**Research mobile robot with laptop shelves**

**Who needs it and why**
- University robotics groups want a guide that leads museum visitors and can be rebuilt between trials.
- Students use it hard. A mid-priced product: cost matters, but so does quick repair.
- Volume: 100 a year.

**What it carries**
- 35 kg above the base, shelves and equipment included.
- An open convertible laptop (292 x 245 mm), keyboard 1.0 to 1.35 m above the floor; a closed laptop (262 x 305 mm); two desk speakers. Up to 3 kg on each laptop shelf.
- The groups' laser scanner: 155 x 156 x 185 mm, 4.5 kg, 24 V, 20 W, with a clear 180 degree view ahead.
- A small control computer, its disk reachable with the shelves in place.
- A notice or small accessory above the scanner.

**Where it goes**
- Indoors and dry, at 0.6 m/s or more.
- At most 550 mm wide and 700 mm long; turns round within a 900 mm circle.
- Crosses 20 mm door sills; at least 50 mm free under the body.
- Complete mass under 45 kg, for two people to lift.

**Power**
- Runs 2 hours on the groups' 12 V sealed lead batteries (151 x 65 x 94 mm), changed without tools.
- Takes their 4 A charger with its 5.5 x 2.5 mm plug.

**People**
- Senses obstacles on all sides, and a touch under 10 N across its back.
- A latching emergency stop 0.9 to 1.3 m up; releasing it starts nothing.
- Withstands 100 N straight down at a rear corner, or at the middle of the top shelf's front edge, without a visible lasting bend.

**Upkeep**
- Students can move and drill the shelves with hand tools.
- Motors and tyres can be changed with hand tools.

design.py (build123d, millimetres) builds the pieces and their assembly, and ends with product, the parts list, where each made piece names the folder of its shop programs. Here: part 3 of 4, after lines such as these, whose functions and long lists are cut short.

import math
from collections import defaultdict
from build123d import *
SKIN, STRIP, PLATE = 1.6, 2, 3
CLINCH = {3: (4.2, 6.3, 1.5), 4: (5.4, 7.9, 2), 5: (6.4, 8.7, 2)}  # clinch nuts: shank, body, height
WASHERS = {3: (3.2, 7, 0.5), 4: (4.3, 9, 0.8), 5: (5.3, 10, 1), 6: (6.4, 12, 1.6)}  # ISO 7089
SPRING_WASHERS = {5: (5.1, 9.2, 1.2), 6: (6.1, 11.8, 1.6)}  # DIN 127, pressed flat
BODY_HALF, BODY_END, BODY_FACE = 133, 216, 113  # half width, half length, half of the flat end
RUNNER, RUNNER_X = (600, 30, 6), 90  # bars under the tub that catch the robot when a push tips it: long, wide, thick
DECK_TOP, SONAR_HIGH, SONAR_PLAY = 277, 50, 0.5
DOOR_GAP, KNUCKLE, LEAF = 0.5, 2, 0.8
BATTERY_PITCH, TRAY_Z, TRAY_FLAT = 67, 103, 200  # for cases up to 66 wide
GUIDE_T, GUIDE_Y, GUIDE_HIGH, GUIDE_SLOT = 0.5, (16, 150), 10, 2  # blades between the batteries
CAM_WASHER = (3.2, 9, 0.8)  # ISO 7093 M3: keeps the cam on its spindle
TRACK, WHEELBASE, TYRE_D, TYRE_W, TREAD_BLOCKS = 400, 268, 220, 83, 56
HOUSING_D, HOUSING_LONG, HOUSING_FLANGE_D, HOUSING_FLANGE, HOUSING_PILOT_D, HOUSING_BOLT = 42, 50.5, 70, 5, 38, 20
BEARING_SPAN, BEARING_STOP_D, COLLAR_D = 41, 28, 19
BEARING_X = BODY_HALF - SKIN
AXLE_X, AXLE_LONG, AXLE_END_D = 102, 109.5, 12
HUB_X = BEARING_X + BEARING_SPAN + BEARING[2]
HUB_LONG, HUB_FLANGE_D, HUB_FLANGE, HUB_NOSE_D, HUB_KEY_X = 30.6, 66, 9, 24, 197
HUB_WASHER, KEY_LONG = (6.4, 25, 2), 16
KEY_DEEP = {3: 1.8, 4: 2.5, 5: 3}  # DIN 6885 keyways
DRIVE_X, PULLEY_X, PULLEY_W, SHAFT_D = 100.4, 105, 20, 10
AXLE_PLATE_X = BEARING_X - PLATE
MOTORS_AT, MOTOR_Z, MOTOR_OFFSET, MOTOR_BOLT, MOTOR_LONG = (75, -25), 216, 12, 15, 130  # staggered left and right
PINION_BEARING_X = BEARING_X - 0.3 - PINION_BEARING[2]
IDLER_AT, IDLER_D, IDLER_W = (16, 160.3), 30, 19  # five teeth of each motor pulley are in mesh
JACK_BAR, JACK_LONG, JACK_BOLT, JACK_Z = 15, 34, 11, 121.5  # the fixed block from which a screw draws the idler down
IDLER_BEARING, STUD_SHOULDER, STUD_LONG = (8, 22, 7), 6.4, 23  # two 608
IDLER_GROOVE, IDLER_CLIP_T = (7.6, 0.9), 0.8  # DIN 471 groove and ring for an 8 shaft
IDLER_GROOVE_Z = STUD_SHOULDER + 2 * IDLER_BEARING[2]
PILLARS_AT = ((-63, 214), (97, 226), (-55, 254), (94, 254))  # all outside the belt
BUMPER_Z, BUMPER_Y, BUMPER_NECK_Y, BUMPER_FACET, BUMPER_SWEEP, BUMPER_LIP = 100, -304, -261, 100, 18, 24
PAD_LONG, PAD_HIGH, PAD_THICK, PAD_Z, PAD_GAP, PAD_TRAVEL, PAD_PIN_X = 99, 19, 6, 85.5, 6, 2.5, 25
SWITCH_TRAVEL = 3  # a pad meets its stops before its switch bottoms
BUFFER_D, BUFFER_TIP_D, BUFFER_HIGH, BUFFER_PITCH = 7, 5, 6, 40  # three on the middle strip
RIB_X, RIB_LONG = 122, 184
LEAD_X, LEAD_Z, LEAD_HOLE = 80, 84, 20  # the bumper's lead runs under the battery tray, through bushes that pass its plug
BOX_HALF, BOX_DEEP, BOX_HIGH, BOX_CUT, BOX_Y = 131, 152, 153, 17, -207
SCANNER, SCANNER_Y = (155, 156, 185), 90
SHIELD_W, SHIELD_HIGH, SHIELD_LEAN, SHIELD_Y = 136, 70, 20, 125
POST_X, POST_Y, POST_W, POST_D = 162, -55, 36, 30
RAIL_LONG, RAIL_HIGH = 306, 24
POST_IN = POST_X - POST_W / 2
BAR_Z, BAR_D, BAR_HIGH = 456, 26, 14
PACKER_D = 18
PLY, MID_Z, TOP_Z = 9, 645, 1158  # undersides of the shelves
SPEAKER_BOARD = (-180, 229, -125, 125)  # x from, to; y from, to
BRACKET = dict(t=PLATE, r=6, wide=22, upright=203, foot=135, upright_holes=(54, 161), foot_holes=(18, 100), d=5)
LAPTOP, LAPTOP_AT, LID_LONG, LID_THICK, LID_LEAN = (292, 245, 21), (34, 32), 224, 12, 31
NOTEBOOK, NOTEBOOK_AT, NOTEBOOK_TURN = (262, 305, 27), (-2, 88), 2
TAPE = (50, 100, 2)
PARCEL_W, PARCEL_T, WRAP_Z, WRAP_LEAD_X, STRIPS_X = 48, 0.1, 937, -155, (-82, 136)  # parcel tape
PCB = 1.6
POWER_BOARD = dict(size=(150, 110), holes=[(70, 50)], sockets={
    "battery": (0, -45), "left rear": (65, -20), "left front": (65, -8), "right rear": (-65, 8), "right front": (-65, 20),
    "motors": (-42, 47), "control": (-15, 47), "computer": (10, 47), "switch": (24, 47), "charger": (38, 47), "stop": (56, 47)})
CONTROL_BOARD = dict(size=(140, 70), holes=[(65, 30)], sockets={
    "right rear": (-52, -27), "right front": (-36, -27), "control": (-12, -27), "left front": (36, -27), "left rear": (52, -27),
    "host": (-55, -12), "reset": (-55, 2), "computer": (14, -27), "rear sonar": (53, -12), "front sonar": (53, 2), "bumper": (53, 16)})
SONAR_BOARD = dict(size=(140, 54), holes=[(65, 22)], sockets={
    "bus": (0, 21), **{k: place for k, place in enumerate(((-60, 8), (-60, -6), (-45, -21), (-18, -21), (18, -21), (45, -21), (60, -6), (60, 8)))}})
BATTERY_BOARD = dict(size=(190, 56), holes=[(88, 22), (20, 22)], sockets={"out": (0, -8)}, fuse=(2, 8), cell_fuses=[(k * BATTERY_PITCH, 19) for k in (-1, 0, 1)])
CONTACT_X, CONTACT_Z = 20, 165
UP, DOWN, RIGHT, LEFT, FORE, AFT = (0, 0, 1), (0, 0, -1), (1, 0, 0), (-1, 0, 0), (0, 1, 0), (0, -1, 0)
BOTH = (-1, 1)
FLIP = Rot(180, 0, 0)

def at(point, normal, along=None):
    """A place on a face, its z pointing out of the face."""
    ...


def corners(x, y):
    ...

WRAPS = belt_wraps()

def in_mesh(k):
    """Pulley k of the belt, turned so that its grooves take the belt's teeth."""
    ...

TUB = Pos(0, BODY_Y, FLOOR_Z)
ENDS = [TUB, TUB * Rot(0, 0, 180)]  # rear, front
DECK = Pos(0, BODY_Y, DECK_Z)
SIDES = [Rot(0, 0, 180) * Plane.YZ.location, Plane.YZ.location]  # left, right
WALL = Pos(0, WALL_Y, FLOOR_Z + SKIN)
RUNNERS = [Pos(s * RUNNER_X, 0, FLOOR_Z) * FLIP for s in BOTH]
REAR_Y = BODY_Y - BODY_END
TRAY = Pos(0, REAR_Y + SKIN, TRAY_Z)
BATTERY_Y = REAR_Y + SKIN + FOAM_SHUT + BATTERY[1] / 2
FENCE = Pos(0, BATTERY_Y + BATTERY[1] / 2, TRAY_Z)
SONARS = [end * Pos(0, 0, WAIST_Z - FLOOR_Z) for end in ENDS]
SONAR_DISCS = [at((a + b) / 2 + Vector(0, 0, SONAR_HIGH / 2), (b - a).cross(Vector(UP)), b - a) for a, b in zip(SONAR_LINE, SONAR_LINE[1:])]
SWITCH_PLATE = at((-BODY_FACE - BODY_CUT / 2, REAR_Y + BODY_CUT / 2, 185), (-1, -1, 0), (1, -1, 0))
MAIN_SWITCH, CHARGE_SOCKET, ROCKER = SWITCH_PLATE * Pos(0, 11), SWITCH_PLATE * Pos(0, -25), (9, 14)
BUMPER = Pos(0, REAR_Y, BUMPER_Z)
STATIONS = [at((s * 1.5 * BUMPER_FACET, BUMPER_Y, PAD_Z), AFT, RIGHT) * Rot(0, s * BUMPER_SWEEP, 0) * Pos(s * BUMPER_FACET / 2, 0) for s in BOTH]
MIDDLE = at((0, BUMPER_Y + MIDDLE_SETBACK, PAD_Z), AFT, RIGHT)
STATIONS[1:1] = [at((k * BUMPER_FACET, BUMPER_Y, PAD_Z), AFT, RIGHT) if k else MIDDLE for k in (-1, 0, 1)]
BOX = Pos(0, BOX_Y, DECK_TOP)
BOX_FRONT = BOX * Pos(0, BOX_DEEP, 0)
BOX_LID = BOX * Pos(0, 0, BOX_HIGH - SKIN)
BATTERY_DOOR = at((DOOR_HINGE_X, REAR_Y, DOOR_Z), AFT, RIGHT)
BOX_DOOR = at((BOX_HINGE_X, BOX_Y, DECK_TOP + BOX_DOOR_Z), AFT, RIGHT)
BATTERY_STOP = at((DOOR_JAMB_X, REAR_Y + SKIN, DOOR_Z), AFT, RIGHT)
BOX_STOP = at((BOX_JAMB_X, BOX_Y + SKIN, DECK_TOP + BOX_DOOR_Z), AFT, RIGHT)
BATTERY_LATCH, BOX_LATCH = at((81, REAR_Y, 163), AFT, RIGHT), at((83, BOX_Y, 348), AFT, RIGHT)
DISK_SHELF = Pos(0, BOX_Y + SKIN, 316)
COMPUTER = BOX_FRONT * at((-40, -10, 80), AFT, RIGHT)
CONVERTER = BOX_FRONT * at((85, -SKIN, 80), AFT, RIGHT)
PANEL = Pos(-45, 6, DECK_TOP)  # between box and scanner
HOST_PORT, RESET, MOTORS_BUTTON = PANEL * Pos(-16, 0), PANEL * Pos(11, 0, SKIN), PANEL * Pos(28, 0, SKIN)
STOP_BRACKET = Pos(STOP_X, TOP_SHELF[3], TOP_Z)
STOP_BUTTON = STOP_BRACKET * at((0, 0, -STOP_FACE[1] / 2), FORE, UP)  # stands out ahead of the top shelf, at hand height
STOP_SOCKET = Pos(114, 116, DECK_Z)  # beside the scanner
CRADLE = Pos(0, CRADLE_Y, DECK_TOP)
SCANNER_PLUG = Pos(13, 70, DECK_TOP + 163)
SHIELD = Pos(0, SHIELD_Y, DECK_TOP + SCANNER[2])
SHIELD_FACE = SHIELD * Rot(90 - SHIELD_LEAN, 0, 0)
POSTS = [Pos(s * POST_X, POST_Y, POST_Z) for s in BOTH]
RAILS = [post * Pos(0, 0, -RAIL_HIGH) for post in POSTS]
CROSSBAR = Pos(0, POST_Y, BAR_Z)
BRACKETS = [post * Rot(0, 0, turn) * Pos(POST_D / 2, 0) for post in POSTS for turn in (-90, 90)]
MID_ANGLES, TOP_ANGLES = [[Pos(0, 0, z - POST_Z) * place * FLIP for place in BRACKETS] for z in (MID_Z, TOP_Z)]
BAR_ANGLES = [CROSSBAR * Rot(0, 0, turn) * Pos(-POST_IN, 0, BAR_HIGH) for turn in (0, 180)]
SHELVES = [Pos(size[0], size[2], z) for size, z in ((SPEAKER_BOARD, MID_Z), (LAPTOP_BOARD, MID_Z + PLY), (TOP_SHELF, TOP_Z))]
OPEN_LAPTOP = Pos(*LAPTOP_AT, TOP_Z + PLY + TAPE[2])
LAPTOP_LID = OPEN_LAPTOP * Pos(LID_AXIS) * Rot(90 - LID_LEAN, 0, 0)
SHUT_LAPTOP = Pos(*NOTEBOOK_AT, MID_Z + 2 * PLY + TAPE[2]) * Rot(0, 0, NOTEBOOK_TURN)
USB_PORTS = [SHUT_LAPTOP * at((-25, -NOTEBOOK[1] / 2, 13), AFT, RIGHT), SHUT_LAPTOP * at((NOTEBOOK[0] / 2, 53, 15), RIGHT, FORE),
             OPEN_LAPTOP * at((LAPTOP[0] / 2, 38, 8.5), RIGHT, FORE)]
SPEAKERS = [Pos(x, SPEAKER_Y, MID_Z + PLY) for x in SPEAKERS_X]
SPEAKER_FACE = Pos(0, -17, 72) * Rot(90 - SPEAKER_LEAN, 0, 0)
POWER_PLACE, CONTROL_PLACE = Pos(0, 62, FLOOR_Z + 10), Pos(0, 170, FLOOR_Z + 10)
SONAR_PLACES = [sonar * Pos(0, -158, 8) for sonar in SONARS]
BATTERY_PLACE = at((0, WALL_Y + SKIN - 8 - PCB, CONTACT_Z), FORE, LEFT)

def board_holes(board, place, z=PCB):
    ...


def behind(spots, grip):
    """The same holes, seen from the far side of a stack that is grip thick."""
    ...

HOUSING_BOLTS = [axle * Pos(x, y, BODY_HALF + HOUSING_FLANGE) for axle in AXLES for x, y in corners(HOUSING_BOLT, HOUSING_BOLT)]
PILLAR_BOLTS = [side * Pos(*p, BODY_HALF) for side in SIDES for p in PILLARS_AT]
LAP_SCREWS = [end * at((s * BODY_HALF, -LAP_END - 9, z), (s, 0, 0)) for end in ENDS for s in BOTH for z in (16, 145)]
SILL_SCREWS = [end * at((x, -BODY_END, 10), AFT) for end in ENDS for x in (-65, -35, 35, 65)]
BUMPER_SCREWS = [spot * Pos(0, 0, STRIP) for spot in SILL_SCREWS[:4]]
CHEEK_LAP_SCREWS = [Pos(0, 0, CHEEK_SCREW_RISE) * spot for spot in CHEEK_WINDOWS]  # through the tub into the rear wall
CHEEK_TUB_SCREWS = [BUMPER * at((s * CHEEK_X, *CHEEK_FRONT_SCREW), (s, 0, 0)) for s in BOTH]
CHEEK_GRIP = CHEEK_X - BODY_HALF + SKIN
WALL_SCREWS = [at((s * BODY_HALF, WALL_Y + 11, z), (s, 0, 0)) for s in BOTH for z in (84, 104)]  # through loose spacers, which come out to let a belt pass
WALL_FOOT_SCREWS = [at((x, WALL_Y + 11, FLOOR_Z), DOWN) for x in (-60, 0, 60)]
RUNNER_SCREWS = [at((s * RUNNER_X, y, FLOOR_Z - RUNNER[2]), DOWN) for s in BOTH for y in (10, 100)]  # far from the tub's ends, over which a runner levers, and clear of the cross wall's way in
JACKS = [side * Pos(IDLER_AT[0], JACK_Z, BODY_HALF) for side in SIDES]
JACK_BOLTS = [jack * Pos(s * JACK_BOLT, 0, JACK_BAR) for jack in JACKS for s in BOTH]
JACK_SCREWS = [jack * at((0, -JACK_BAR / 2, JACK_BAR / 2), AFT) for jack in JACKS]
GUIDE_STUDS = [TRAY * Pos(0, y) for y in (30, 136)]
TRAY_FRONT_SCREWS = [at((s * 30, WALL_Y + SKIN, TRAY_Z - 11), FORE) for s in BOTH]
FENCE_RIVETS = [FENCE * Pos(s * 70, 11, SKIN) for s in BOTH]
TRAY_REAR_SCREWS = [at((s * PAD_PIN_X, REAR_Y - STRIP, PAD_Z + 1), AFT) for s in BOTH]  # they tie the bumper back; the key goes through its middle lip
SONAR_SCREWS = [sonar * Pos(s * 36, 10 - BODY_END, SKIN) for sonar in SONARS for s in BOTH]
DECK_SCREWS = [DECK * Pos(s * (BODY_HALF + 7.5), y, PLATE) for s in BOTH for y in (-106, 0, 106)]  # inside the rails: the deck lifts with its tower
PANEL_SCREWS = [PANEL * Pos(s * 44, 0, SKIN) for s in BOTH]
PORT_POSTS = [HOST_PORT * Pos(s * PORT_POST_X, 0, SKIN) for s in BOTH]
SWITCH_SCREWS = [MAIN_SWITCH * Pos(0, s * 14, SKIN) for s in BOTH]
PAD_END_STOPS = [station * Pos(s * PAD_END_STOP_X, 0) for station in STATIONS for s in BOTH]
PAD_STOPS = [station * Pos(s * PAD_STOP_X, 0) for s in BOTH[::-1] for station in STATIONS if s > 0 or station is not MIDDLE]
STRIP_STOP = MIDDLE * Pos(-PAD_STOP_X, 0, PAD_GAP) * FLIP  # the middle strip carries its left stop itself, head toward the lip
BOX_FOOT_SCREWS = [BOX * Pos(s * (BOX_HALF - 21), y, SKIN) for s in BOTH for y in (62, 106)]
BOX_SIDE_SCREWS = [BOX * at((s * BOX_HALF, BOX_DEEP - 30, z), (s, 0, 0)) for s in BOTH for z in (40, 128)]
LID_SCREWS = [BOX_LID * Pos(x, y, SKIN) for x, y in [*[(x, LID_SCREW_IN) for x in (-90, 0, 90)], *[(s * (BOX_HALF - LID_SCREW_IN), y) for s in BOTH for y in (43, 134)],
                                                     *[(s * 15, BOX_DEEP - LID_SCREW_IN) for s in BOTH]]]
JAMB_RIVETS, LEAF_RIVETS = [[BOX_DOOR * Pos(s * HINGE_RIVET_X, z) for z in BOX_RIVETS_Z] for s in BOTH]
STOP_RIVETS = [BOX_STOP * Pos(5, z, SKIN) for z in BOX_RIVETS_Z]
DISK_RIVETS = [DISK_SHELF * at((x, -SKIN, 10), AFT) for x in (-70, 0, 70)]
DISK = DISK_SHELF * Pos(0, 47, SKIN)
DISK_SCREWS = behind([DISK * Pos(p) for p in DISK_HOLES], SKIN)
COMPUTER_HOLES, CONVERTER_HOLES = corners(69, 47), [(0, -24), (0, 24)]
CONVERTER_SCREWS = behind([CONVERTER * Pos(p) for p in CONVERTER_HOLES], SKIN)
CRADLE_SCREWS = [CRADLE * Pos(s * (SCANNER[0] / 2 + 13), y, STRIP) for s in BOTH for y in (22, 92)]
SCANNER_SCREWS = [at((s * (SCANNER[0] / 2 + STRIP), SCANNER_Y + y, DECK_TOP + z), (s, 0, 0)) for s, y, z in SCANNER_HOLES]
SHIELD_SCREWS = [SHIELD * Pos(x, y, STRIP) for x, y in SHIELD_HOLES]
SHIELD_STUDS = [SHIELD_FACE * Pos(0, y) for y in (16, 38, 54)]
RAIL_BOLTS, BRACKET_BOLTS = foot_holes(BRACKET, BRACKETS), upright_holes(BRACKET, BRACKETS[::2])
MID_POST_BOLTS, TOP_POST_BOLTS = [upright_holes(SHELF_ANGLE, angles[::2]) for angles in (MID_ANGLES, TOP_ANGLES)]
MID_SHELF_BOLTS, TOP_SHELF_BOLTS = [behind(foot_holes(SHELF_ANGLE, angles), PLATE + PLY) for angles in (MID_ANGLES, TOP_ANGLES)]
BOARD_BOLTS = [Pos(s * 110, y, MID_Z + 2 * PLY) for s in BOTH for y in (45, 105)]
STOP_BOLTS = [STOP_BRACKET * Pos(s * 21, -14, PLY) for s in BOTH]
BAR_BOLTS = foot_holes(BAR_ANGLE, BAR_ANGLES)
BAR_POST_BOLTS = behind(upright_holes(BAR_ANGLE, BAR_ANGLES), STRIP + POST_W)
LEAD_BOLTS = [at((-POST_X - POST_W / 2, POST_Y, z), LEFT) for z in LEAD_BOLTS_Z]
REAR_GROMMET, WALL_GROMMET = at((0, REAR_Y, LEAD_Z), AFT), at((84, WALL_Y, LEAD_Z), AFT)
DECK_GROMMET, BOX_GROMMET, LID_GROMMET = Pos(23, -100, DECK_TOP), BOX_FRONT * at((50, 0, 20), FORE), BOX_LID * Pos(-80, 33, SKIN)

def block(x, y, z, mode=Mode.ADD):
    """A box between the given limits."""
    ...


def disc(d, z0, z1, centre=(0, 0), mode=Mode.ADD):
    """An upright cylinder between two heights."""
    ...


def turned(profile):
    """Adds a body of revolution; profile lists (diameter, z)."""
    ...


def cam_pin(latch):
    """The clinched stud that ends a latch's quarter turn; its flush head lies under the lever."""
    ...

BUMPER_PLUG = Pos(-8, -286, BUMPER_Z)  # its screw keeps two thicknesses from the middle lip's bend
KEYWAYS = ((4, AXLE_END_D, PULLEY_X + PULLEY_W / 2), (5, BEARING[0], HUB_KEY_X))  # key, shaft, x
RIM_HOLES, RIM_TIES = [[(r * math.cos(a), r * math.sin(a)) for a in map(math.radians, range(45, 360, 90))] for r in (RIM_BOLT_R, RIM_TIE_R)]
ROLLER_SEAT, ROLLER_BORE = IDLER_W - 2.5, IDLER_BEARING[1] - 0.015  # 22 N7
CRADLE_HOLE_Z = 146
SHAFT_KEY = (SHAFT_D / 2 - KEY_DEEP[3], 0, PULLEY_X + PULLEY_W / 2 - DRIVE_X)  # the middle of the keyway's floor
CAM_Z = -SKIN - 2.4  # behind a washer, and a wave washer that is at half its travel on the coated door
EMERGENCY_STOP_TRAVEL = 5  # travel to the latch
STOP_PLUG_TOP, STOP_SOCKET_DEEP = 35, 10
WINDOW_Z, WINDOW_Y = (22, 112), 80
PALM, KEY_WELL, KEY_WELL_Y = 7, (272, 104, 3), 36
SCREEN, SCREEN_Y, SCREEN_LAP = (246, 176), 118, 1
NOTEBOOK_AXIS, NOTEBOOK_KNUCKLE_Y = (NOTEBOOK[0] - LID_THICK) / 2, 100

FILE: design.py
def make_plate_edging():  # folded over the pale plate's top and sides
    half, lap = SHIELD_W / 2, 8
    with BuildPart() as edging:
        block((-half - PARCEL_T, half + PARCEL_T), (lap, SHIELD_HIGH + PARCEL_T), (-STRIP - PARCEL_T, PARCEL_T))
        block((-half, half), (0, SHIELD_HIGH), (-STRIP, 0), Mode.SUBTRACT)
        block((lap - half, half - lap), (0, SHIELD_HIGH - lap), (-2 * STRIP, STRIP), Mode.SUBTRACT)
    return edging.part


def make_speaker_band():  # from the board up over a speaker
    half, top = 44.2, 130
    with BuildPart() as band:
        with BuildSketch(Plane.XZ.offset(-12)):
            SlotOverall(2 * (top + PARCEL_T), 2 * (half + PARCEL_T), rotation=90)
            SlotOverall(2 * top, 2 * half, rotation=90, mode=Mode.SUBTRACT)
            Rectangle(4 * half, 2 * top, align=(Align.CENTER, Align.MAX), mode=Mode.SUBTRACT)
            with GridLocations(2 * half - 12, 0, 2, 1):
                Rectangle(12, PARCEL_T, align=(Align.CENTER, Align.MIN))
        extrude(amount=18)
    return band.part


# ---- Standard parts
def make_ring(bore, outside, high):
    with BuildPart() as ring:
        with BuildSketch():
            Circle(outside / 2)
            Circle(bore / 2, mode=Mode.SUBTRACT)
        extrude(amount=high)
    return ring.part


def socket(across, top, deep):
    with BuildSketch(Plane.XY.offset(top), mode=Mode.PRIVATE) as hexagon:
        RegularPolygon(across / 2, 6, major_radius=False)
    extrude(hexagon.sketch, amount=-deep, mode=Mode.SUBTRACT)


def make_button_screw(d, long):
    with BuildPart() as screw:
        turned([(0, -long), (d, -long), (d, 0), (1.9 * d, 0), (1.9 * d, 0.1 * d), (1.5 * d, 0.37 * d), (0.85 * d, 0.55 * d), (0, 0.55 * d)])
        socket(0.62 * d, 0.55 * d, 0.35 * d)
    return screw.part


def make_cap_screw(d, long):
    head = 1.5 * d + 1
    with BuildPart() as screw:
        turned([(0, -long), (d, -long), (d, 0), (head, 0), (head, d), (0, d)])
        socket(0.8 * d, d, 0.55 * d)
    return screw.part


def make_countersunk_screw(d, long):
    with BuildPart() as screw:
        turned([(0, -long), (d, -long), (d, -0.62 * d), (2.24 * d, 0), (0, 0)])
        socket(0.62 * d, 0, 0.44 * d)
    return screw.part


def make_set_screw(d, long):
    with BuildPart() as screw:
        disc(d, -long, 0)
        socket(d / 2, 0, d / 2)
    return screw.part


def make_nut(d, across, high):
    with BuildPart() as nut:
        with BuildSketch():
            RegularPolygon(across / 2, 6, major_radius=False)
            Circle(d / 2, mode=Mode.SUBTRACT)
        extrude(amount=high)
    return nut.part


def make_lock_nut(d, across, high, collar):
    with BuildPart() as nut:
        add(make_nut(d, across, high))
        turned([(d, high), (0.94 * across, high), (0.8 * across, high + collar), (d, high + collar)])
    return nut.part


def make_clinch_nut(d):
    shank, body, high = CLINCH[d]
    with BuildPart() as nut:
        turned([(d, -0.9), (shank, -0.9), (shank, 0), (body, 0), (body, high), (d, high)])
    return nut.part


def make_stud(d, long):
    with BuildPart() as stud:
        disc(d, 0, long)
    return stud.part


def make_rivet(grip):
    head = [(4.4, 0), (3.6, 0.8), (2, 1.35), (0, 1.5)]
    with BuildPart() as rivet:
        turned([*[(d, -grip - z) for d, z in head[::-1]], (2.5, -grip), (2.5, 0), *head])
    return rivet.part


# ---- The copies, in the order in which they are put together
# A screw without lock nut or spring washer is set with medium threadlocker, which isn't listed as a join
PLACES, JOINS, ORDER = defaultdict(list), [], []


def copies(piece, places):
    """Places copies of a piece and gives their names."""
    first = len(PLACES[piece]) + 1
    PLACES[piece] += places
    return [f"{piece}-{first + k}" for k in range(len(places))]


def copy(piece, place):
    return copies(piece, [place])[0]


def facing(place, sign=1):
    return [round(sign * v, 4) + 0.0 for v in Plane(place).z_dir]


def join(names, other, how):
    JOINS.extend([name, other, how] for name in names)


def put(names, way, travel=40):
    return [{"put": [names] if isinstance(names, str) else names, "from": list(way), "travel": travel}]


def drive_in(names, travel=14, sign=1):
    """Steps that bring screws, nuts and the like in along their own axes."""
    ways = defaultdict(list)
    for name in names:
        piece, _, number = name.rpartition("-")
        ways[tuple(facing(PLACES[piece][int(number) - 1], sign))].append(name)
    return [step for way, some in ways.items() for step in put(some, way, travel)]


def fit(piece, spots, travel=14):
    return drive_in(copies(piece, spots), travel)


def clinch(sheet, size, spots, grip):
    nuts = copies(f"Clinch nut M{size}", behind(spots, grip))
    join(nuts, sheet, "press")
    return drive_in(nuts, 3)


def stand_off(sheet, size, spots):
    standoffs = copies(f"Standoff {size}", spots)
    join(standoffs, sheet, "press")
    return drive_in(standoffs, 30, -1)


def bolt(piece, size, spots, grip, on_wood=False):
    """Screws with lock nuts; a nut that bears on wood has a washer."""
    washers = fit(f"Washer M{size}", behind(spots, grip), 16) if on_wood else []
    return fit(piece, spots, grip + 18) + washers + fit(f"Nut M{size}", behind(spots, grip + WASHERS[size][2] * on_wood), 16)


def group(name, steps):
    """Builds something on the bench, and gives the name by which it is fitted."""
    ORDER.append({"group": name, "steps": steps})
    return "@" + name


def hinge(name, on, place, axis, **more):
    JOINTS.append({"name": name, "type": "hinge", "on": on, "moves": name, "at": list(place.position), "axis": list(axis), **more})


def slide(name, place, travel, **more):
    """Something that is pressed in at place."""
    JOINTS.append({"name": name, "type": "slide", "on": "base", "moves": name, "at": list(place.position), "axis": facing(place, -1), "range": [0, travel], **more})


BODIES, JOINTS, COUPLES, DRIVES, STOPS, SPRINGS, FOLLOWERS, WHEELS = {"base": ["Tub-1"]}, [], [], [], [], [], [], []


def assemble_tub():
    tub = copy("Tub", TUB)
    boards = ((POWER_BOARD, POWER_PLACE, "Power board"), (CONTROL_BOARD, CONTROL_PLACE, "Control board"))
    ORDER.extend([{"put": [tub]}] + clinch(tub, 4, SILL_SCREWS, 2 * SKIN) + clinch(tub, 3, DECK_SCREWS, PLATE + SKIN) + clinch(tub, 5, CHEEK_TUB_SCREWS, CHEEK_GRIP)
                 + clinch(tub, 5, RUNNER_SCREWS, RUNNER[2] + SKIN))
    for board, place, piece in boards:
        ORDER.extend(stand_off(tub, "M3x10", board_holes(board, place, -10)) + put(copy(piece, place), UP, 220) + fit("Screw M3x6", board_holes(board, place)))


def assemble_axle(name, side, k):
    """An axle with its bearings, housing and pulley."""
    axle_place, out = side * in_mesh(k), facing(side)
    fixed = side * Pos(*WRAPS[k][0])
    inward = facing(side, -1)
    axle, housing = copy("Axle", axle_place * Pos(0, 0, AXLE_X)), copy("Bearing housing", fixed * Pos(0, 0, BODY_HALF))
    seats = [fixed * Pos(0, 0, x) for x in (BEARING_X, BEARING_X + BEARING_SPAN)]
    inner, outer = copies("Axle bearing inner ring", seats), copies("Axle bearing outer ring", seats)
    join(inner, axle, "press")
    keys = [copy(f"Key {key}", axle_place * at((shaft / 2 - KEY_DEEP[key], 0, x), RIGHT, UP)) for key, shaft, x in KEYWAYS]
    join(keys, axle, "press")  # all keys sit in P9 keyways that are drawn size on size
    wheel, clip = copy("Axle pulley", axle_place * Pos(0, 0, PULLEY_X)), copy("Circlip", axle_place * Pos(0, 0, PULLEY_X - 1))
    join([clip], axle, "snap")
    unit = group(f"{name} axle", [{"put": [axle]}] + put([inner[0], outer[0]], inward) + put([inner[1], outer[1]], out, 45) + drive_in(keys, 6) + put(housing, out, 85))
    bolts = [fixed * Pos(x, y, BODY_HALF + HOUSING_FLANGE) for x, y in corners(HOUSING_BOLT, HOUSING_BOLT)]
    ORDER.extend(put(unit, out) + fit("Cap screw M5x12", bolts) + put(wheel, inward, 25) + put(clip, inward, 5))
    BODIES[f"{name} wheel"] = [axle, *inner, *keys, wheel, clip]
    hinge(f"{name} wheel", "base", fixed * Pos(0, 0, TRACK / 2), LEFT)
    return wheel


def assemble_idler(n, hand, side):
    """The belt is tensioned from outside: the jack screw draws the idler down, and the screw in its stud then clamps it."""
    place, inward = side * Pos(*IDLER_AT), facing(side, -1)
    stud = copy("Idler stud", place * Pos(0, 0, AXLE_PLATE_X) * FLIP)
    seats = [place * Pos(0, 0, AXLE_PLATE_X - STUD_SHOULDER - k * IDLER_BEARING[2]) for k in (1, 2)]
    inner, outer = copies("Idler bearing inner ring", seats), copies("Idler bearing outer ring", seats)
    roller = copy("Idler roller", place * Pos(0, 0, AXLE_PLATE_X - STUD_SHOULDER - ROLLER_SEAT))
    join(inner, stud, "press")
    join(outer, roller, "press")
    clip = copy("Idler circlip", place * Pos(0, 0, AXLE_PLATE_X - IDLER_GROOVE_Z - IDLER_GROOVE[1]))
    join([clip], stud, "snap")
    unit = group(f"{hand} idler", [{"put": [roller]}] + put([inner[0], outer[0]], inward, 20) + put([inner[1], outer[1]], inward, 20) + put(stud, facing(side), 25) + put(clip, inward, 5))
    seat = place * Pos(0, 0, BODY_HALF + JACK_BAR)
    ORDER.extend(put(unit, inward) + fit("Idler block", [place * Pos(0, 0, BODY_HALF)]) + fit("Washer M5", [seat]) + fit("Cap screw M5x25", [seat * Pos(0, 0, WASHERS[5][2])], 30)
                 + fit("Jack block", [JACKS[n]]) + fit("Cap screw M4x25", JACK_BOLTS[2 * n:2 * n + 2], 30) + fit("Cap screw M4x35", [JACK_SCREWS[n]], 40))
    BODIES[f"{hand} idler"] = [roller, *outer]
    hinge(f"{hand} idler", "base", seats[0], LEFT)
    return roller


# Each side, with its wheels in the order in which its belt meets them
HANDS = (("left", SIDES[0], ("front", "rear")), ("right", SIDES[1], ("rear", "front")))


def assemble_drive(n, hand, side, ends):
    out, inward = facing(side), facing(side, -1)
    doubler = copy("Axle plate", side * Pos(0, 0, AXLE_PLATE_X))
    seats = [side * Pos(y, MOTOR_Z, PINION_BEARING_X) for y in MOTORS_AT]
    inners, outers = copies("Pinion bearing inner ring", seats), copies("Pinion bearing outer ring", seats)
    join(outers, doubler, "press")  # with the plate flat on the press table, so that no force goes through a gearhead
    bearings = [step for rings in zip(inners, outers) for step in put(list(rings), inward, 10)]
    unit = group(f"{hand} axle plate", [{"put": [doubler]}] + clinch(doubler, 5, HOUSING_BOLTS[8 * n:8 * n + 8], HOUSING_FLANGE + SKIN + PLATE)
                 + clinch(doubler, 4, JACK_BOLTS[2 * n:2 * n + 2], JACK_BAR + SKIN + PLATE) + bearings)
    ORDER.extend(put(unit, UP, 210))
    axle_pulleys = [assemble_axle(f"{hand} {end}", side, k) for k, end in enumerate(ends)]
    roller = assemble_idler(n, hand, side)
    belt, plate = copy("Belt", side * Pos(0, 0, PULLEY_X + PULLEY_W / 2)), copy("Drive plate", side * Pos(0, 0, DRIVE_X))
    lead, lead_pulley = f"{hand} rear wheel", axle_pulleys[ends.index("rear")]
    COUPLES.append({"follows": f"{hand} front wheel", "drive": lead, "between": [axle_pulleys[ends.index("front")], lead_pulley], "belt": belt})
    COUPLES.append({"follows": f"{hand} idler", "drive": lead, "between": [roller, lead_pulley], "belt": belt, "crossed": True})
    steps = [{"put": [plate]}] + stand_off(plate, "M5x28", [side * Pos(*p, DRIVE_X) for p in PILLARS_AT])
    for k, y, end, inner in zip((2, 4), MOTORS_AT, ends[::-1], inners):
        turning = side * in_mesh(k)
        motor, shaft = copy("Gearmotor", side * Pos(y, MOTOR_Z, DRIVE_X)), copy("Gearmotor shaft", turning * Pos(0, 0, DRIVE_X))
        wheel = copy("Motor pulley", turning * Pos(0, 0, PULLEY_X))
        keyway = turning * Pos(0, 0, DRIVE_X) * at(SHAFT_KEY, RIGHT, UP)
        key, screw = copy("Key 3", keyway), copy("Set screw M3x3", keyway * Pos(0, 0, 3 + 3))  # the screw bears on the key
        join([key], shaft, "press")
        faces = [side * Pos(y + a, MOTOR_Z + MOTOR_OFFSET + b, DRIVE_X + PLATE) for a, b in corners(MOTOR_BOLT, MOTOR_BOLT)]
        steps += put([motor, shaft], inward, 30) + fit("Countersunk screw M3x8", faces) + drive_in([key], 6) + put(wheel, out, 25) + drive_in([screw], 25)
        BODIES[f"{hand} {end} motor"] = [shaft, key, wheel, screw, inner]
        hinge(f"{hand} {end} motor", "base", turning * Pos(0, 0, DRIVE_X), LEFT)
        COUPLES.append({"follows": f"{hand} {end} motor", "drive": f"{hand} {end} wheel", "between": [wheel, axle_pulleys[ends.index(end)]], "belt": belt})
        # 0.067 N m steady and 0.147 at the bridge's limit of 8.5 A, times 32 x 48 / 16, at 73 %. A turn on the spot at friction 0.7 takes 4.3 N m, and 6.3 for a short time with the full payload
        DRIVES.append({"joint": f"{hand} {end} wheel", "by": [motor, shaft], "rated": 4.7, "peak": 10, "speed": 360, "brake": False})
    unit = group(f"{hand} drive", steps)
    # The endless belt really comes in with the drive, hung slack on the motor pulleys
    ORDER.extend([{"put": [unit], "path": [[28 * inward[0], 0, 0], [0, 0, 200]]}, {"put": [belt], "in_place": "threaded"}] + fit("Screw M5x12", PILLAR_BOLTS[4 * n:4 * n + 4]))


def assemble_battery_bay():
    wall, board = copy("Cross wall", WALL), copy("Battery board", BATTERY_PLACE)
    contacts = copies("Battery contact", [at((k * BATTERY_PITCH + s * CONTACT_X, BATTERY_PLACE.position.Y, CONTACT_Z), AFT, RIGHT) for k in (-1, 0, 1) for s in BOTH])
    join(contacts, board, "solder")
    card = group("battery board", [{"put": [board]}] + drive_in(contacts))
    unit = group("cross wall", [{"put": [wall]}] + stand_off(wall, "M3x8", behind(board_holes(BATTERY_BOARD, BATTERY_PLACE), -8)) + grommet("Box grommet", wall, WALL_GROMMET)
                 + clinch(wall, 4, WALL_SCREWS, BODY_HALF - DRIVE_X + SKIN) + clinch(wall, 3, WALL_FOOT_SCREWS, 2 * SKIN)
                 + put(card, AFT) + fit("Screw M3x6", behind(board_holes(BATTERY_BOARD, BATTERY_PLACE), PCB)))
    tray, studs = copy("Battery tray", TRAY), copies("Stud M4x10", behind(GUIDE_STUDS, 0))
    join(studs, tray, "press")
    floor = group("battery tray", [{"put": [tray]}] + clinch(tray, 3, TRAY_FRONT_SCREWS, 2 * SKIN) + clinch(tray, 4, TRAY_REAR_SCREWS, STRIP + 2 * SKIN)
                  + fit("Battery fence", [FENCE], 25) + fit("Rivet 3.2", FENCE_RIVETS)
                  + drive_in(studs, 14, -1) + put(copy("Battery guide", TRAY), DOWN, 30) + fit("Nut M4", behind(GUIDE_STUDS, SKIN + GUIDE_T)))
    spacers = copies("Wall spacer", behind(WALL_SCREWS, SKIN + PLATE))
    ORDER.extend([{"put": [unit], "path": [[0, -110, 0], [0, 0, 220]]}] + fit("Screw M3x6", WALL_FOOT_SCREWS)
                 + [{"put": pair, "path": [[0, 15, 0], [-24 * s, 0, 0], [0, 0, 45], [0, 260, 0]]} for s, pair in zip(BOTH, (spacers[:2], spacers[2:]))] + fit("Screw M4x40", WALL_SCREWS, 45)
                 + [{"put": [floor], "path": [[0, -30, 0], [0, 0, 18], [0, -200, 0]]}] + fit("Screw M3x6", TRAY_FRONT_SCREWS))
    for k in (-1, 0, 1):
        battery, strap = [copy(piece, Pos(k * BATTERY_PITCH, BATTERY_Y, TRAY_Z)) for piece in ("Battery", "Battery strap")]
        join([battery], tray, "rests")
        join([strap], battery, "glue")
        unit = group(f"battery {k + 2}", [{"put": [battery]}] + put(strap, UP, 70))
        ORDER.extend(put(unit, AFT, 180))  # they really go in last, through the open door


def grommet(piece, sheet, place):
    ring = copy(piece, place)
    join([ring], sheet, "snap")
    return drive_in([ring], 8)


def assemble_door(name, door, leaf, frame, latch, stop, swing):
    """Fits the latch to a door, and gives the steps."""
    lever, cam = copy("Latch lever", latch), copy("Latch cam", latch * Pos(0, 0, CAM_Z))
    washer, wave = copy("Washer M6", latch * Pos(0, 0, -SKIN) * FLIP), copy("Wave washer M6", latch * Pos(0, 0, CAM_Z))
    seat = latch * Pos(0, 0, CAM_Z - PLATE) * FLIP
    keeper, screw = copy("Cam washer", seat), copy("Screw M3x6", seat * Pos(0, 0, CAM_WASHER[2]))
    pin = copy("Cam pin", cam_pin(latch) * FLIP)
    join([pin], door, "press")
    BODIES[f"{name} door"], BODIES[f"{name} latch"] = [door, leaf, washer, wave, pin], [lever, cam, keeper, screw]
    hinge(f"{name} door", "base", frame * Pos(0, 50, KNUCKLE - SKIN - LEAF), DOWN, range=[0, swing], after={f"{name} latch": 90}, holds_by=[cam, stop])
    hinge(f"{name} latch", f"{name} door", latch, AFT, range=[0, 90], holds_by=[wave, cam])
    STOPS.append({"joint": f"{name} door", "at": 0, "between": [door, stop]})
    STOPS.extend({"joint": f"{name} latch", "at": angle, "between": [cam, pin]} for angle in (0, 90))
    return drive_in([pin], 14, -1) + put(lever, AFT, 10) + put(washer, FORE, 8) + put(wave, FORE, 8) + put(cam, FORE, 8) + put(keeper, FORE, 8) + drive_in([screw])


def assemble_rear():
    wall, stop = copy("Rear wall", TUB), copy("Battery door stop", BATTERY_STOP)
    fixed, leaf, door = [copy(piece, BATTERY_DOOR) for piece in ("Battery hinge fixed leaf", "Battery hinge door leaf", "Battery door")]
    foam = copy("Door foam", at((0, REAR_Y + SKIN, TRAY_Z + 20), AFT, RIGHT))
    join([stop, fixed], wall, "weld")  # spot welds, as on the door; the knuckles are masked for coating
    join([leaf], door, "weld")
    join([foam], door, "glue")
    steps = [{"put": [wall]}] + put(stop, FORE, 8) + put([fixed, leaf], FORE, 8) + put(door, AFT, 10)
    steps += clinch(wall, 3, LAP_SCREWS[:4] + SONAR_SCREWS[:2], 2 * SKIN) + clinch(wall, 5, CHEEK_LAP_SCREWS, CHEEK_GRIP + SKIN) + grommet("Box grommet", wall, REAR_GROMMET)
    steps += assemble_door("battery", door, leaf, BATTERY_DOOR, BATTERY_LATCH, stop, 142) + put(foam, FORE)
    steps += put(copy("Main switch", MAIN_SWITCH * Pos(0, 0, -SKIN)), facing(MAIN_SWITCH, -1), 12) + fit("Switch plate", [SWITCH_PLATE]) + fit("Screw M3x6", SWITCH_SCREWS)
    steps += fit("Charging socket", [CHARGE_SOCKET * Pos(0, 0, SKIN)], 16) + fit("Panel nut M8", behind([CHARGE_SOCKET], SKIN))
    BODIES["battery door"].append(foam)
    ORDER.extend(put(group("rear wall", steps), AFT, 50) + fit("Screw M3x6", LAP_SCREWS[1:4:2]) + assemble_sonar(0, "rear"))


def assemble_nose():
    """Nose and front sonar slide out together from under the deck, and open the way to fuses and boards."""
    nose = copy("Nose", ENDS[1])
    unit = group("nose", [{"put": [nose]}] + clinch(nose, 3, LAP_SCREWS[4:] + SONAR_SCREWS[2:], 2 * SKIN) + assemble_sonar(1, "front"))
    ORDER.extend(put(unit, FORE, 135) + fit("Screw M3x6", LAP_SCREWS[4:]) + fit("Screw M4x8", SILL_SCREWS[4:]))


def assemble_runners():
    ORDER.extend(fit("Runner", RUNNERS) + fit("Countersunk screw M5x12", RUNNER_SCREWS))


def push_switch(name, place, panel):
    """A push switch behind a panel whose outer face is at place; gives the plunger and the steps."""
    body, plunger = [copy(piece, place * Pos(0, 0, -panel)) for piece in ("Push switch", "Push switch plunger")]
    BODIES[name] = [plunger]
    slide(name, place, SWITCH_TRAVEL)
    return plunger, put([body, plunger], facing(place, -1), 8.5) + fit("Push switch nut", [place], 8)

def assemble_bumper():
    carrier = copy("Bumper carrier", BUMPER)
    ribs = copies("Bumper rib", [Pos(s * RIB_X, BUMPER_NECK_Y, BUMPER_Z - STRIP) for s in BOTH])
    join(ribs, carrier, "weld")  # spot welds
    *stops, strip_stop = copies("Cap screw M3x5", [spot * Pos(0, 0, WASHERS[3][2]) for spot in [*PAD_STOPS, STRIP_STOP]])
    steps = [{"put": [carrier]}] + put(ribs, DOWN) + clinch(carrier, 3, PAD_STOPS + PAD_END_STOPS, STRIP)
    steps += fit("Washer M3", PAD_STOPS) + drive_in(stops) + fit("Screw M3x6", PAD_END_STOPS)
    steps += put(copy("Bumper plug", BUMPER_PLUG * Pos(0, 0, -STRIP)), DOWN) + fit("Screw M3x6", [BUMPER_PLUG])
    for k, station in enumerate(STATIONS):
        plunger, more = push_switch(f"bumper switch {k + 1}", station, STRIP)
        steps += more
        name, out = f"bumper pad {k + 1}", facing(station)
        guides = [station * Pos(s * PAD_PIN_X, 0) for s in BOTH]
        pins, springs = copies("Bumper pin", [g * Pos(0, 0, -STRIP) for g in guides]), copies("Bumper spring", guides)
        screws = copies("Screw M3x6", [g * Pos(0, 0, PAD_GAP + STRIP) for g in guides])
        sprung = drive_in(pins, 10, -1) + drive_in(springs, 8)
        if station is MIDDLE:  # buffers in place of a pad; it goes on last, since the key for the tray's screws passes through its pins' holes
            strip = copy("Middle strip", station * Pos(0, 0, PAD_GAP))
            buffers = copies("Buffer", [station * Pos(n * BUFFER_PITCH, 0, PAD_GAP + STRIP) for n in (-1, 0, 1)])
            join(buffers, strip, "glue")  # acrylic adhesive
            bench = [{"put": [strip]}] + clinch(strip, 3, [STRIP_STOP], STRIP) + fit("Washer M3", [STRIP_STOP]) + drive_in([strip_stop]) + put(buffers, out, 10)
            middle = sprung + put(group("middle strip", bench), out, 10) + drive_in(screws)
            BODIES[name] = [piece for step in bench for piece in step["put"]] + pins + screws
        else:
            strip, pad = copy("Bumper strip", station * Pos(0, 0, PAD_GAP)), copy("Bumper pad", station * Pos(0, 0, PAD_GAP + STRIP))
            join([pad], strip, "glue")
            steps += sprung + put(strip, out, 10) + drive_in(screws) + put(pad, out, 10)
            BODIES[name] = [strip, pad, *pins, *screws]
        slide(name, station, PAD_TRAVEL)
        FOLLOWERS.append({"joint": f"bumper switch {k + 1}", "between": [plunger, strip], "toward": -1})
        STOPS.extend([{"joint": name, "at": 0, "between": [pins[0], carrier]}, {"joint": name, "at": PAD_TRAVEL, "between": [strip, stops[k]]}])
        SPRINGS.extend({"copy": spring, "from": ["base", list(g.position)], "to": [name, list((g * Pos(0, 0, PAD_GAP)).position)]} for spring, g in zip(springs, guides))
    ORDER.extend(put(group("bumper", steps), AFT, 70) + fit("Screw M4x8", BUMPER_SCREWS + TRAY_REAR_SCREWS)
                 + fit("Screw M3x6", LAP_SCREWS[:4:2]) + fit("Screw M5x8", CHEEK_LAP_SCREWS + CHEEK_TUB_SCREWS) + middle)


def assemble_sonar(n, name):
    floor, band = copy("Sonar floor", SONARS[n]), copy("Sonar band", SONARS[n] * Pos(0, 0, SKIN))
    discs = copies("Sonar transducer", [SONARS[n] * Pos(0, 0, SKIN) * place for place in SONAR_DISCS])
    join([band], floor, "weld")  # tacked from inside
    join(discs, band, "glue")
    unit = group(f"{name} sonar", [{"put": [floor]}] + put(band, UP) + stand_off(floor, "M3x8", board_holes(SONAR_BOARD, SONAR_PLACES[n], -8)) + drive_in(discs, 4, -1)
                 + fit("Sonar board", [SONAR_PLACES[n]], 50) + fit("Screw M3x6", board_holes(SONAR_BOARD, SONAR_PLACES[n])))
    return put(unit, UP, 60) + fit("Screw M3x6", SONAR_SCREWS[2 * n:2 * n + 2])


def assemble_deck():
    deck, panel = copy("Deck", DECK), copy("Control panel", PANEL)
    controls = group("control panel", [{"put": [panel]}] + put(copy("Host port", HOST_PORT), DOWN, 10) + fit("Jack post", PORT_POSTS)
                     + push_switch("reset button", RESET, SKIN)[1] + push_switch("motors button", MOTORS_BUTTON, SKIN)[1])
    steps = [{"put": [deck]}] + clinch(deck, 3, PANEL_SCREWS, SKIN + PLATE) + clinch(deck, 4, BOX_FOOT_SCREWS, SKIN + PLATE) + clinch(deck, 4, CRADLE_SCREWS, STRIP + PLATE)
    steps += clinch(deck, 5, RAIL_BOLTS, BRACKET["t"] + RAIL_HIGH + PLATE) + grommet("Deck grommet", deck, DECK_GROMMET)
    steps += put(copy("Stop socket", STOP_SOCKET), DOWN) + fit("Stop socket nut", [STOP_SOCKET * Pos(0, 0, PLATE)]) + put(controls, UP, 20) + fit("Screw M3x6", PANEL_SCREWS)
    ORDER.extend(put(group("deck", steps), UP) + fit("Countersunk screw M3x8", DECK_SCREWS))


def assemble_wheel(name, side, k):
    """The rim's halves have their own bolts, whose heads face inward: they can't be undone while the wheel is on its hub."""
    turning, out, inward = side * in_mesh(k), facing(side), facing(side, -1)
    middle = turning * Pos(0, 0, TRACK / 2)
    hub, rims = copy("Hub", turning * Pos(0, 0, HUB_X)), [copy("Rim half", middle), copy("Inner rim half", middle * FLIP)]
    tyre, tube = copy("Tyre", middle), copy("Inner tube", middle)
    join([tyre], rims[0], "press")  # it is the air, 1.4 bar, that presses the beads onto both halves
    seats, ties = [[middle * Pos(x, y, STRIP) for x, y in holes] for holes in (RIM_HOLES, RIM_TIES)]
    end = turning * Pos(0, 0, HUB_X + HUB_LONG + HUB_WASHER[2])
    through, nuts = copies("Screw M5x12", behind(ties, 2 * STRIP)), copies("Nut M5", ties)
    locks, bolts = copies("Spring washer M5", seats), copies("Cap screw M5x12", [seat * Pos(0, 0, SPRING_WASHERS[5][2]) for seat in seats])
    washer, lock, screw = copy("Hub washer", end * Pos(0, 0, -HUB_WASHER[2])), copy("Spring washer M6", end), copy("Cap screw M6x12", end * Pos(0, 0, SPRING_WASHERS[6][2]))
    unit = group(f"{name} wheel", [{"put": [tyre]}] + put(rims[0], out, 45) + [{"put": [tube], "in_place": "threaded"}] + put(rims[1], inward, 45)
                 + drive_in(through) + drive_in(nuts) + put(hub, inward, 60) + drive_in(locks) + drive_in(bolts))
    ORDER.extend(put(unit, out, 60) + drive_in([washer]) + drive_in([lock]) + drive_in([screw]))
    BODIES[f"{name} wheel"] += [hub, *rims, tyre, tube, *through, *nuts, *locks, *bolts, washer, lock, screw]
    WHEELS.append([f"{name} wheel", tyre])


def assemble_box():
    wall, front, lid, stop = copy("Box wall", BOX), copy("Box front", BOX_FRONT), copy("Box lid", BOX_LID), copy("Box door stop", BOX_STOP)
    fixed, leaf, door = [copy(piece, BOX_DOOR) for piece in ("Box hinge fixed leaf", "Box hinge door leaf", "Box door")]
    tray, disk, screws = copy("Disk shelf", DISK_SHELF), copy("Disk", DISK), copies("Screw M3x4", DISK_SCREWS)
    leaf_rivets, disk_rivets = copies("Rivet 2.4", LEAF_RIVETS), copies("Rivet 3.2", DISK_RIVETS)
    drive = group("disk", [{"put": [tray]}] + put(disk, UP) + drive_in(screws))
    steps = [{"put": [wall]}] + clinch(wall, 3, LID_SCREWS[:7], 2 * SKIN) + put(stop, FORE, 8) + fit("Rivet 3.2", STOP_RIVETS) + put([fixed, leaf], FORE, 8) + fit("Rivet 2.4", JAMB_RIVETS)
    steps += put(door, AFT, 10) + drive_in(leaf_rivets) + assemble_door("computer", door, leaf, BOX_DOOR, BOX_LATCH, stop, 146) + put(drive, FORE, 160) + drive_in(disk_rivets)
    BODIES["computer door"] += [tray, disk, *screws, *leaf_rivets, *disk_rivets]
    ORDER.extend(put(group("box", steps), UP) + fit("Screw M4x8", BOX_FOOT_SCREWS))
    steps = [{"put": [front]}] + clinch(front, 3, LID_SCREWS[7:] + BOX_SIDE_SCREWS, 2 * SKIN) + stand_off(front, "M3x10", [COMPUTER * Pos(x, y, -10) for x, y in COMPUTER_HOLES])
    steps += grommet("Box grommet", front, BOX_GROMMET) + fit("Computer", [COMPUTER], 40) + fit("Screw M3x6", [COMPUTER * Pos(x, y, PCB) for x, y in COMPUTER_HOLES])
    steps += fit("Converter", [CONVERTER], 40) + fit("Screw M3x6", CONVERTER_SCREWS)
    ORDER.extend([{"put": [group("computer", steps)], "path": [[0, 40, 0], [0, 0, 160]]}] + fit("Screw M3x6", BOX_SIDE_SCREWS)
                 + put(group("lid", [{"put": [lid]}] + grommet("Small grommet", lid, LID_GROMMET)), UP) + fit("Screw M3x6", LID_SCREWS))


def assemble_scanner():
    place = Pos(0, SCANNER_Y, DECK_TOP)
    scanner, window, plug = copy("Scanner", place), copy("Scanner window", place * Pos(0, WINDOW_Y, WINDOW_Z[0])), copy("Scanner plug", SCANNER_PLUG)
    join([plug], scanner, "press")  # held by the friction of its contacts
    shield, edging = copy("Pale plate", SHIELD), copy("Plate edging", SHIELD_FACE)
    join([edging], shield, "glue")
    plate = group("pale plate", [{"put": [shield]}] + bolt("Screw M5x12", 5, SHIELD_STUDS, STRIP) + put(edging, Plane(SHIELD_FACE).y_dir, SHIELD_HIGH))
    unit = group("scanner", [{"put": [scanner, window]}] + put(copy("Scanner bracket", CRADLE), AFT, 110) + fit("Screw M5x12", SCANNER_SCREWS)
                 + put(plate, UP) + fit("Screw M4x8", SHIELD_SCREWS) + put(plug, UP))
    ORDER.extend(put(unit, UP) + fit("Screw M4x8", CRADLE_SCREWS))


def assemble_tower():
    posts = [copy("Left post", POSTS[0]), copy("Right post", POSTS[1])]
    packers = copies("Packer", [Pos(s * (POST_IN + BOX_HALF) / 2, POST_Y - (POST_D - PACKER_D) / 2, DECK_TOP) for s in BOTH])
    for packer, post in zip(packers, posts):
        join([packer], post, "glue")
    ORDER.extend(fit("Rail", RAILS) + fit("Large bracket", BRACKETS) + fit("Screw M5x35", RAIL_BOLTS, 40) + put(posts, UP, 210)
                 + bolt("Screw M5x45", 5, BRACKET_BOLTS, POST_D + 2 * PLATE) + put(packers, UP, 160))
    bar = group("crossbar", [{"put": [copy("Crossbar", CROSSBAR)]}] + fit("Crossbar angle", BAR_ANGLES) + bolt("Screw M5x25", 5, BAR_BOLTS, BAR_HIGH + STRIP, on_wood=True))
    ORDER.extend(put(bar, AFT) + bolt("Screw M5x50", 5, BAR_POST_BOLTS, POST_W + STRIP)
                 + put(copies("Shelf angle", MID_ANGLES), UP, 20) + bolt("Screw M4x45", 4, MID_POST_BOLTS, POST_D + 2 * PLATE)
                 + put(copy("Speaker board", SHELVES[0]), UP, TOP_Z - MID_Z + 10) + bolt("Countersunk screw M4x20", 4, MID_SHELF_BOLTS, PLY + PLATE)
                 + put(copy("Laptop board", SHELVES[1]), UP) + bolt("Countersunk screw M4x25", 4, BOARD_BOLTS, 2 * PLY, on_wood=True)
                 + put(copies("Shelf angle", TOP_ANGLES), UP, 70) + bolt("Screw M4x45", 4, TOP_POST_BOLTS, POST_D + 2 * PLATE) + bolt("Screw M5x50", 5, LEAD_BOLTS, POST_W, on_wood=True)
                 + put(copy("Top shelf", SHELVES[2]), UP) + bolt("Countersunk screw M4x20", 4, TOP_SHELF_BOLTS, PLY + PLATE))


def assemble_stop():
    bracket = copy("Stop bracket", STOP_BRACKET)
    body, head, nut, contacts = [copy(piece, STOP_BUTTON) for piece in ("Stop button", "Stop button head", "Stop button nut", "Stop button contacts")]
    BODIES["stop button"] = [head]
    slide("stop button", STOP_BUTTON, EMERGENCY_STOP_TRAVEL, holds_by=[head, body])
    ORDER.extend(put(bracket, DOWN) + bolt("Countersunk screw M4x20", 4, STOP_BOLTS, PLY + STRIP) + put([body, head], FORE)
                 + put(nut, AFT, 30) + put(contacts, AFT) + fit("Stop plug", [STOP_SOCKET]))


MOUSE = Pos(100, -87, MID_Z + PLY) * Rot(0, 0, 8)
MOUSE_BODY, MOUSE_TOP = ((0, 60, 32), (10, 74, 42), (24, 76, 42)), ((24, 76, 42), (30, 68, 35), (34, 40, 18))  # height, length, width
ADAPTER, WHITE_PLUG, HANGING_ADAPTER = Pos(62, 70, 497), Pos(100, 70, 444) * Rot(0, 32, 0), Pos(-12, -36, 1138) * Rot(0, -8, 0)


def assemble_load():
    for place, board in ((OPEN_LAPTOP, "Top shelf-1"), (SHUT_LAPTOP, "Laptop board-1")):
        tapes = copies("Tape", [place * Pos(s * 60, 30, -TAPE[2]) for s in BOTH])
        join(tapes, board, "glue")
        join(tapes, "Laptop base-1" if place is OPEN_LAPTOP else "Shut laptop base-1", "glue")
        ORDER.extend(put(tapes, UP, 10))
    top = OPEN_LAPTOP * Pos(0, 0, LAPTOP[2])
    base = [copy("Laptop base", OPEN_LAPTOP), copy("Laptop top", top), copy("Laptop keyboard", top * Pos(0, KEY_WELL_Y, -KEY_WELL[2]))]
    BODIES["laptop lid"] = [copy("Laptop lid", LAPTOP_LID), copy("Laptop screen", LAPTOP_LID * Pos(0, SCREEN_Y, LID_THICK / 2 - 2.5))]
    hinge("laptop lid", "base", LAPTOP_LID, RIGHT, range=[LID_LEAN - 90, LID_LEAN + 90], holds_by=["Laptop top-1", "Laptop lid-1"])
    shut = [copy("Shut laptop base", SHUT_LAPTOP), copy("Shut laptop lid", SHUT_LAPTOP * Pos(0, 0, NOTEBOOK[2]))]
    BODIES["lower laptop lid"] = shut[1:]
    axis = SHUT_LAPTOP * at((NOTEBOOK_AXIS, 0, NOTEBOOK[2] + LID_THICK / 2), FORE)
    hinge("lower laptop lid", "base", axis, facing(axis), range=[0, 92], holds_by=shut)  # it opens as far as the right post
    plugs = copies("USB plug", USB_PORTS)
    join(plugs[:2], shut[0], "press")  # held by the friction of their contacts
    join(plugs[2:], base[0], "press")
    ORDER.extend(put(base + BODIES["laptop lid"], UP) + put(shut, UP) + drive_in(plugs))
    for place in SPEAKERS:
        face = place * SPEAKER_FACE
        parts = [copy("Speaker case", place), copy("Speaker grille", face * Pos(0, 0, -2)), copy("Speaker cone", face * Pos(0, 16, -1.5))]
        if place is SPEAKERS[0]:
            parts.append(copy("Speaker knob", face * Pos(21, -18, 1.5)))
        join(parts[:1], "Speaker board-1", "glue")  # stuck down with parcel tape
        band = copy("Speaker band", place)
        join([band], "Speaker board-1", "glue")
        ORDER.extend(put(parts, UP) + put(band, AFT, 50))
    wrap, strips = copy("Post wrap", Pos(-POST_X, POST_Y, WRAP_Z)), copies("Edge strip", [Pos(x, SPEAKER_BOARD[2], MID_Z) for x in STRIPS_X])
    join([wrap], "Left post-1", "glue")
    join(strips, "Speaker board-1", "glue")
    ORDER.extend([{"put": [wrap], "in_place": "wound"}] + put(strips, AFT, 25))
    mouse = [copy("Mouse", MOUSE), copy("Mouse top", MOUSE)]
    join(mouse[:1], "Speaker board-1", "rests")
    ORDER.extend(put(mouse, UP) + put([copy("Serial adapter", ADAPTER), copy("White plug", WHITE_PLUG)], RIGHT)
                 + put(copy("Hanging adapter", HANGING_ADAPTER), AFT))  # adapters and plug hang in their leads


def assemble():
    assemble_tub()
    for n, (hand, side, ends) in enumerate(HANDS):
        assemble_drive(n, hand, side, ends)
    assemble_battery_bay()
    assemble_rear()
    assemble_bumper()
    assemble_deck()
    assemble_nose()
    assemble_runners()
    for hand, side, ends in HANDS:
        for k, end in enumerate(ends):
            assemble_wheel(f"{hand} {end}", side, k)
    assemble_box()
    assemble_scanner()
    assemble_tower()
    assemble_stop()
    assemble_load()


# ---- Cables
# A lead of several cores is one cable, and most plug hoods and all cable ties are left out
def harness(d, colour, *points):
    """A cable laid along straight runs, its corners rounded."""
    points = [Vector(p) for p in points]
    ways = [(b - a).normalized() for a, b in zip(points, points[1:])]
    through = [(points[0], ways[0])]
    for p, a, b in zip(points[1:], ways, ways[1:]):
        reach = 3.3 * d * math.tan(math.radians(a.get_angle(b)) / 2)
        through += [(p - a * reach, a), (p + b * reach, b)]
    return {"d": d, "finish": f"{colour} rubber", "through": [["base", list(p), list(way)] for p, way in through + [(points[-1], ways[-1])]]}


def hanging(d, colour, *points, start="base"):
    """A cable that hangs freely through points."""
    points = [Vector(p) for p in points]
    ways = [(b - a).normalized() for a, b in zip(points, points[1:])]
    return {"d": d, "finish": f"{colour} rubber",
            "through": [["base" if k else start, list(p), list((a + b).normalized())] for k, (p, a, b) in enumerate(zip(points, ways[:1] + ways, ways + ways[-1:]))]}


def twin_lead(d, colour, *points):
    """Two cores, one above the other."""
    return [hanging(d, colour, *[Vector(p) + Vector(0, 0, s * d / 2) for p in points]) for s in BOTH]


def plug_in(board, place, name, z):
    """The last two points of a cable that comes down from height z into a board's socket."""
    p = (place * Pos(*board["sockets"][name], PCB)).position
    return (p.X, p.Y, z), p


def inner_cables():
    power = lambda name, z: plug_in(POWER_BOARD, POWER_PLACE, name, z)
    control = lambda name, z: plug_in(CONTROL_BOARD, CONTROL_PLACE, name, z)
    trunk, drop, end, axis = 262, 116, MOTOR_LONG - DRIVE_X, MOTOR_Z + MOTOR_OFFSET  # under the deck, and down ahead of the motors
    out = (BATTERY_PLACE * Pos(*BATTERY_BOARD["sockets"]["out"], PCB)).position
    cables = [harness(7, "red", out, *power("battery", out.Z)), harness(4, "grey", *power("control", 112)[::-1], *control("control", 112))]
    for name, s, y in (("left front", 1, 25), ("right front", -1, 75)):
        cables += [harness(4, "red", (s * end, y, axis - 9), (s * 45, y, axis - 9), (s * 45, y, 160), *power(name, 120)),
                   harness(3, "grey", (s * end, y, axis + 9), (s * 56, y, axis + 9), (s * 56, y, 180), *control(name, 150))]
    cables += [harness(4, "red", (-end, -25, axis - 9), (-45, -25, axis - 9), (-45, -4, 190), (-45, 0, 160), *power("right rear", 120)),
               harness(3, "grey", (-end, -25, axis + 9), (-56, -25, axis + 9), (-56, -4, 205), (-56, -4, 170), *control("right rear", 140)),
               harness(4, "red", (end, -75, axis - 9), (45, -75, axis - 9), (45, -75, 254), (45, 6, 254), (45, 6, 150), *power("left rear", 112)),
               harness(3, "grey", (end, -66, axis + 9), (56, -66, axis + 9), (56, -66, trunk), (56, 8, trunk), (56, 8, 170), *control("left rear", 136))]
    switch, jack = (MAIN_SWITCH * Pos(0, 0, -SKIN - 17)).position, (CHARGE_SOCKET * Pos(0, 0, SKIN - 13)).position
    cables += [hanging(3, "red", switch, (-106, -174, 203), (-98, -164, 211), (-70, -150, 212), (40, -140, 212), (68, -110, 212), (68, -90, 235), (68, -66, trunk), (68, -40, trunk),
                       (68, 70, trunk), (68, 96, trunk), (68, drop, 240), (66, drop, 200), *power("switch", 115)),
               hanging(3, "black", jack, (-110, -177, 168), (-110, -160, 192), (-102, -146, 208), (-70, -136, 210), (40, -128, 207), (76, -108, 208), (76, -90, 235), (76, -66, trunk), (76, -40, trunk),
                       (76, 70, trunk), (76, 96, trunk), (76, drop, 240), (76, drop, 160), *power("charger", 110)),
               harness(4, "yellow", *[(STOP_SOCKET * Pos(x, 0, z)).position for x, z in ((0, -STOP_SOCKET_DEEP), (0, -26), (-22, -56), (-22, -120))], *power("stop", 104)),
               harness(2, "yellow", (MOTORS_BUTTON * Pos(0, 0, -SKIN - 15)).position, (-17, 6, 253), (-42, drop, 253), (-42, drop, 190), *power("motors", 130)),
               harness(3, "grey", (HOST_PORT * Pos(0, 0, -8)).position, (-61, 6, 258), (-72, drop, 258), (-72, drop, 190), *control("host", 165)),
               harness(2, "grey", (RESET * Pos(0, 0, -SKIN - 15)).position, (-34, 6, 254), (-64, drop + 5, 254), (-64, drop + 5, 205), *control("reset", 185))]
    for n, name in enumerate(("rear sonar", "front sonar")):
        over, bus = plug_in(SONAR_BOARD, SONAR_PLACES[n], "bus", 256)
        way = [(0, drop, 256), (0, drop, 205)] if n else [(84, -112, 258), (84, -60, trunk), (84, drop, trunk), (84, drop, 195)]
        cables.append(harness(3, "grey", bus, over, *way, *control(name, 170 + 15 * n)))
        for k, disc_place in enumerate(SONAR_DISCS):
            back = SONARS[n] * Pos(0, 0, SKIN) * disc_place
            cables.append(harness(2, "blue", (back * Pos(0, 0, -12)).position, (back * Pos(0, 0, -18)).position, *plug_in(SONAR_BOARD, SONAR_PLACES[n], k, back.position.Z)))
    plug = BUMPER_PLUG.position + Vector(8, 25, -9)
    for k, station in enumerate(STATIONS):
        tags, s = [(station * Pos(0, 0, -STRIP - z)).position for z in (15, 21)], (k > 2) - (k < 2)
        y = plug.Y - (5 if k in (0, 4) else 8)
        way = [tags[1], (tags[1].X - s * 25, y, plug.Z), (s * 13, y, plug.Z)] if s else [(0, plug.Y - 9, tags[0].Z + 2)]
        cables.append(harness(1.6, "black", tags[0], *way))
    cables.append(harness(3, "black", (0, plug.Y + 9, plug.Z), (0, -244, plug.Z), (0, -224, LEAD_Z), (0, -170, LEAD_Z), (LEAD_X, -70, LEAD_Z), (LEAD_X, 10, LEAD_Z), (LEAD_X, 186, 108),
                          *control("bumper", 108)))
    face = COMPUTER.position.Y - 12
    cables += [harness(3, "red", *power("computer", 200)[::-1], (20, 109, trunk), (20, -100, trunk), (20, -100, 314), (10, face, 314)),
               harness(3, "grey", *control("computer", 165)[::-1], (26, drop + 4, 200), (26, drop + 4, trunk), (26, -100, trunk), (26, -100, 330), (-15, -104, 330), (-15, face, 315)),
               harness(3, "red", (-6, face + 3, 380), (-6, -100, 380), (85, -100, 380), (85, CONVERTER.position.Y - 20, 380)),
               hanging(2, "grey", (DISK * Pos(-50, 0, 5)).position, (-70, -160, 326), (-92, -178, 360), (-105, -150, 400), (-105, -115, 360), (-90, -98, 318), (-90, face, 314), start="computer door"),
               harness(4, "black", (CONVERTER * Pos(-22, -15, 10)).position, (47, -66.6, 342), (47, -70, 297), (47, -20, 297), (5, 10, DECK_TOP + CRADLE_HOLE_Z), (5, SCANNER_Y - 30, DECK_TOP + CRADLE_HOLE_Z))]
    return cables
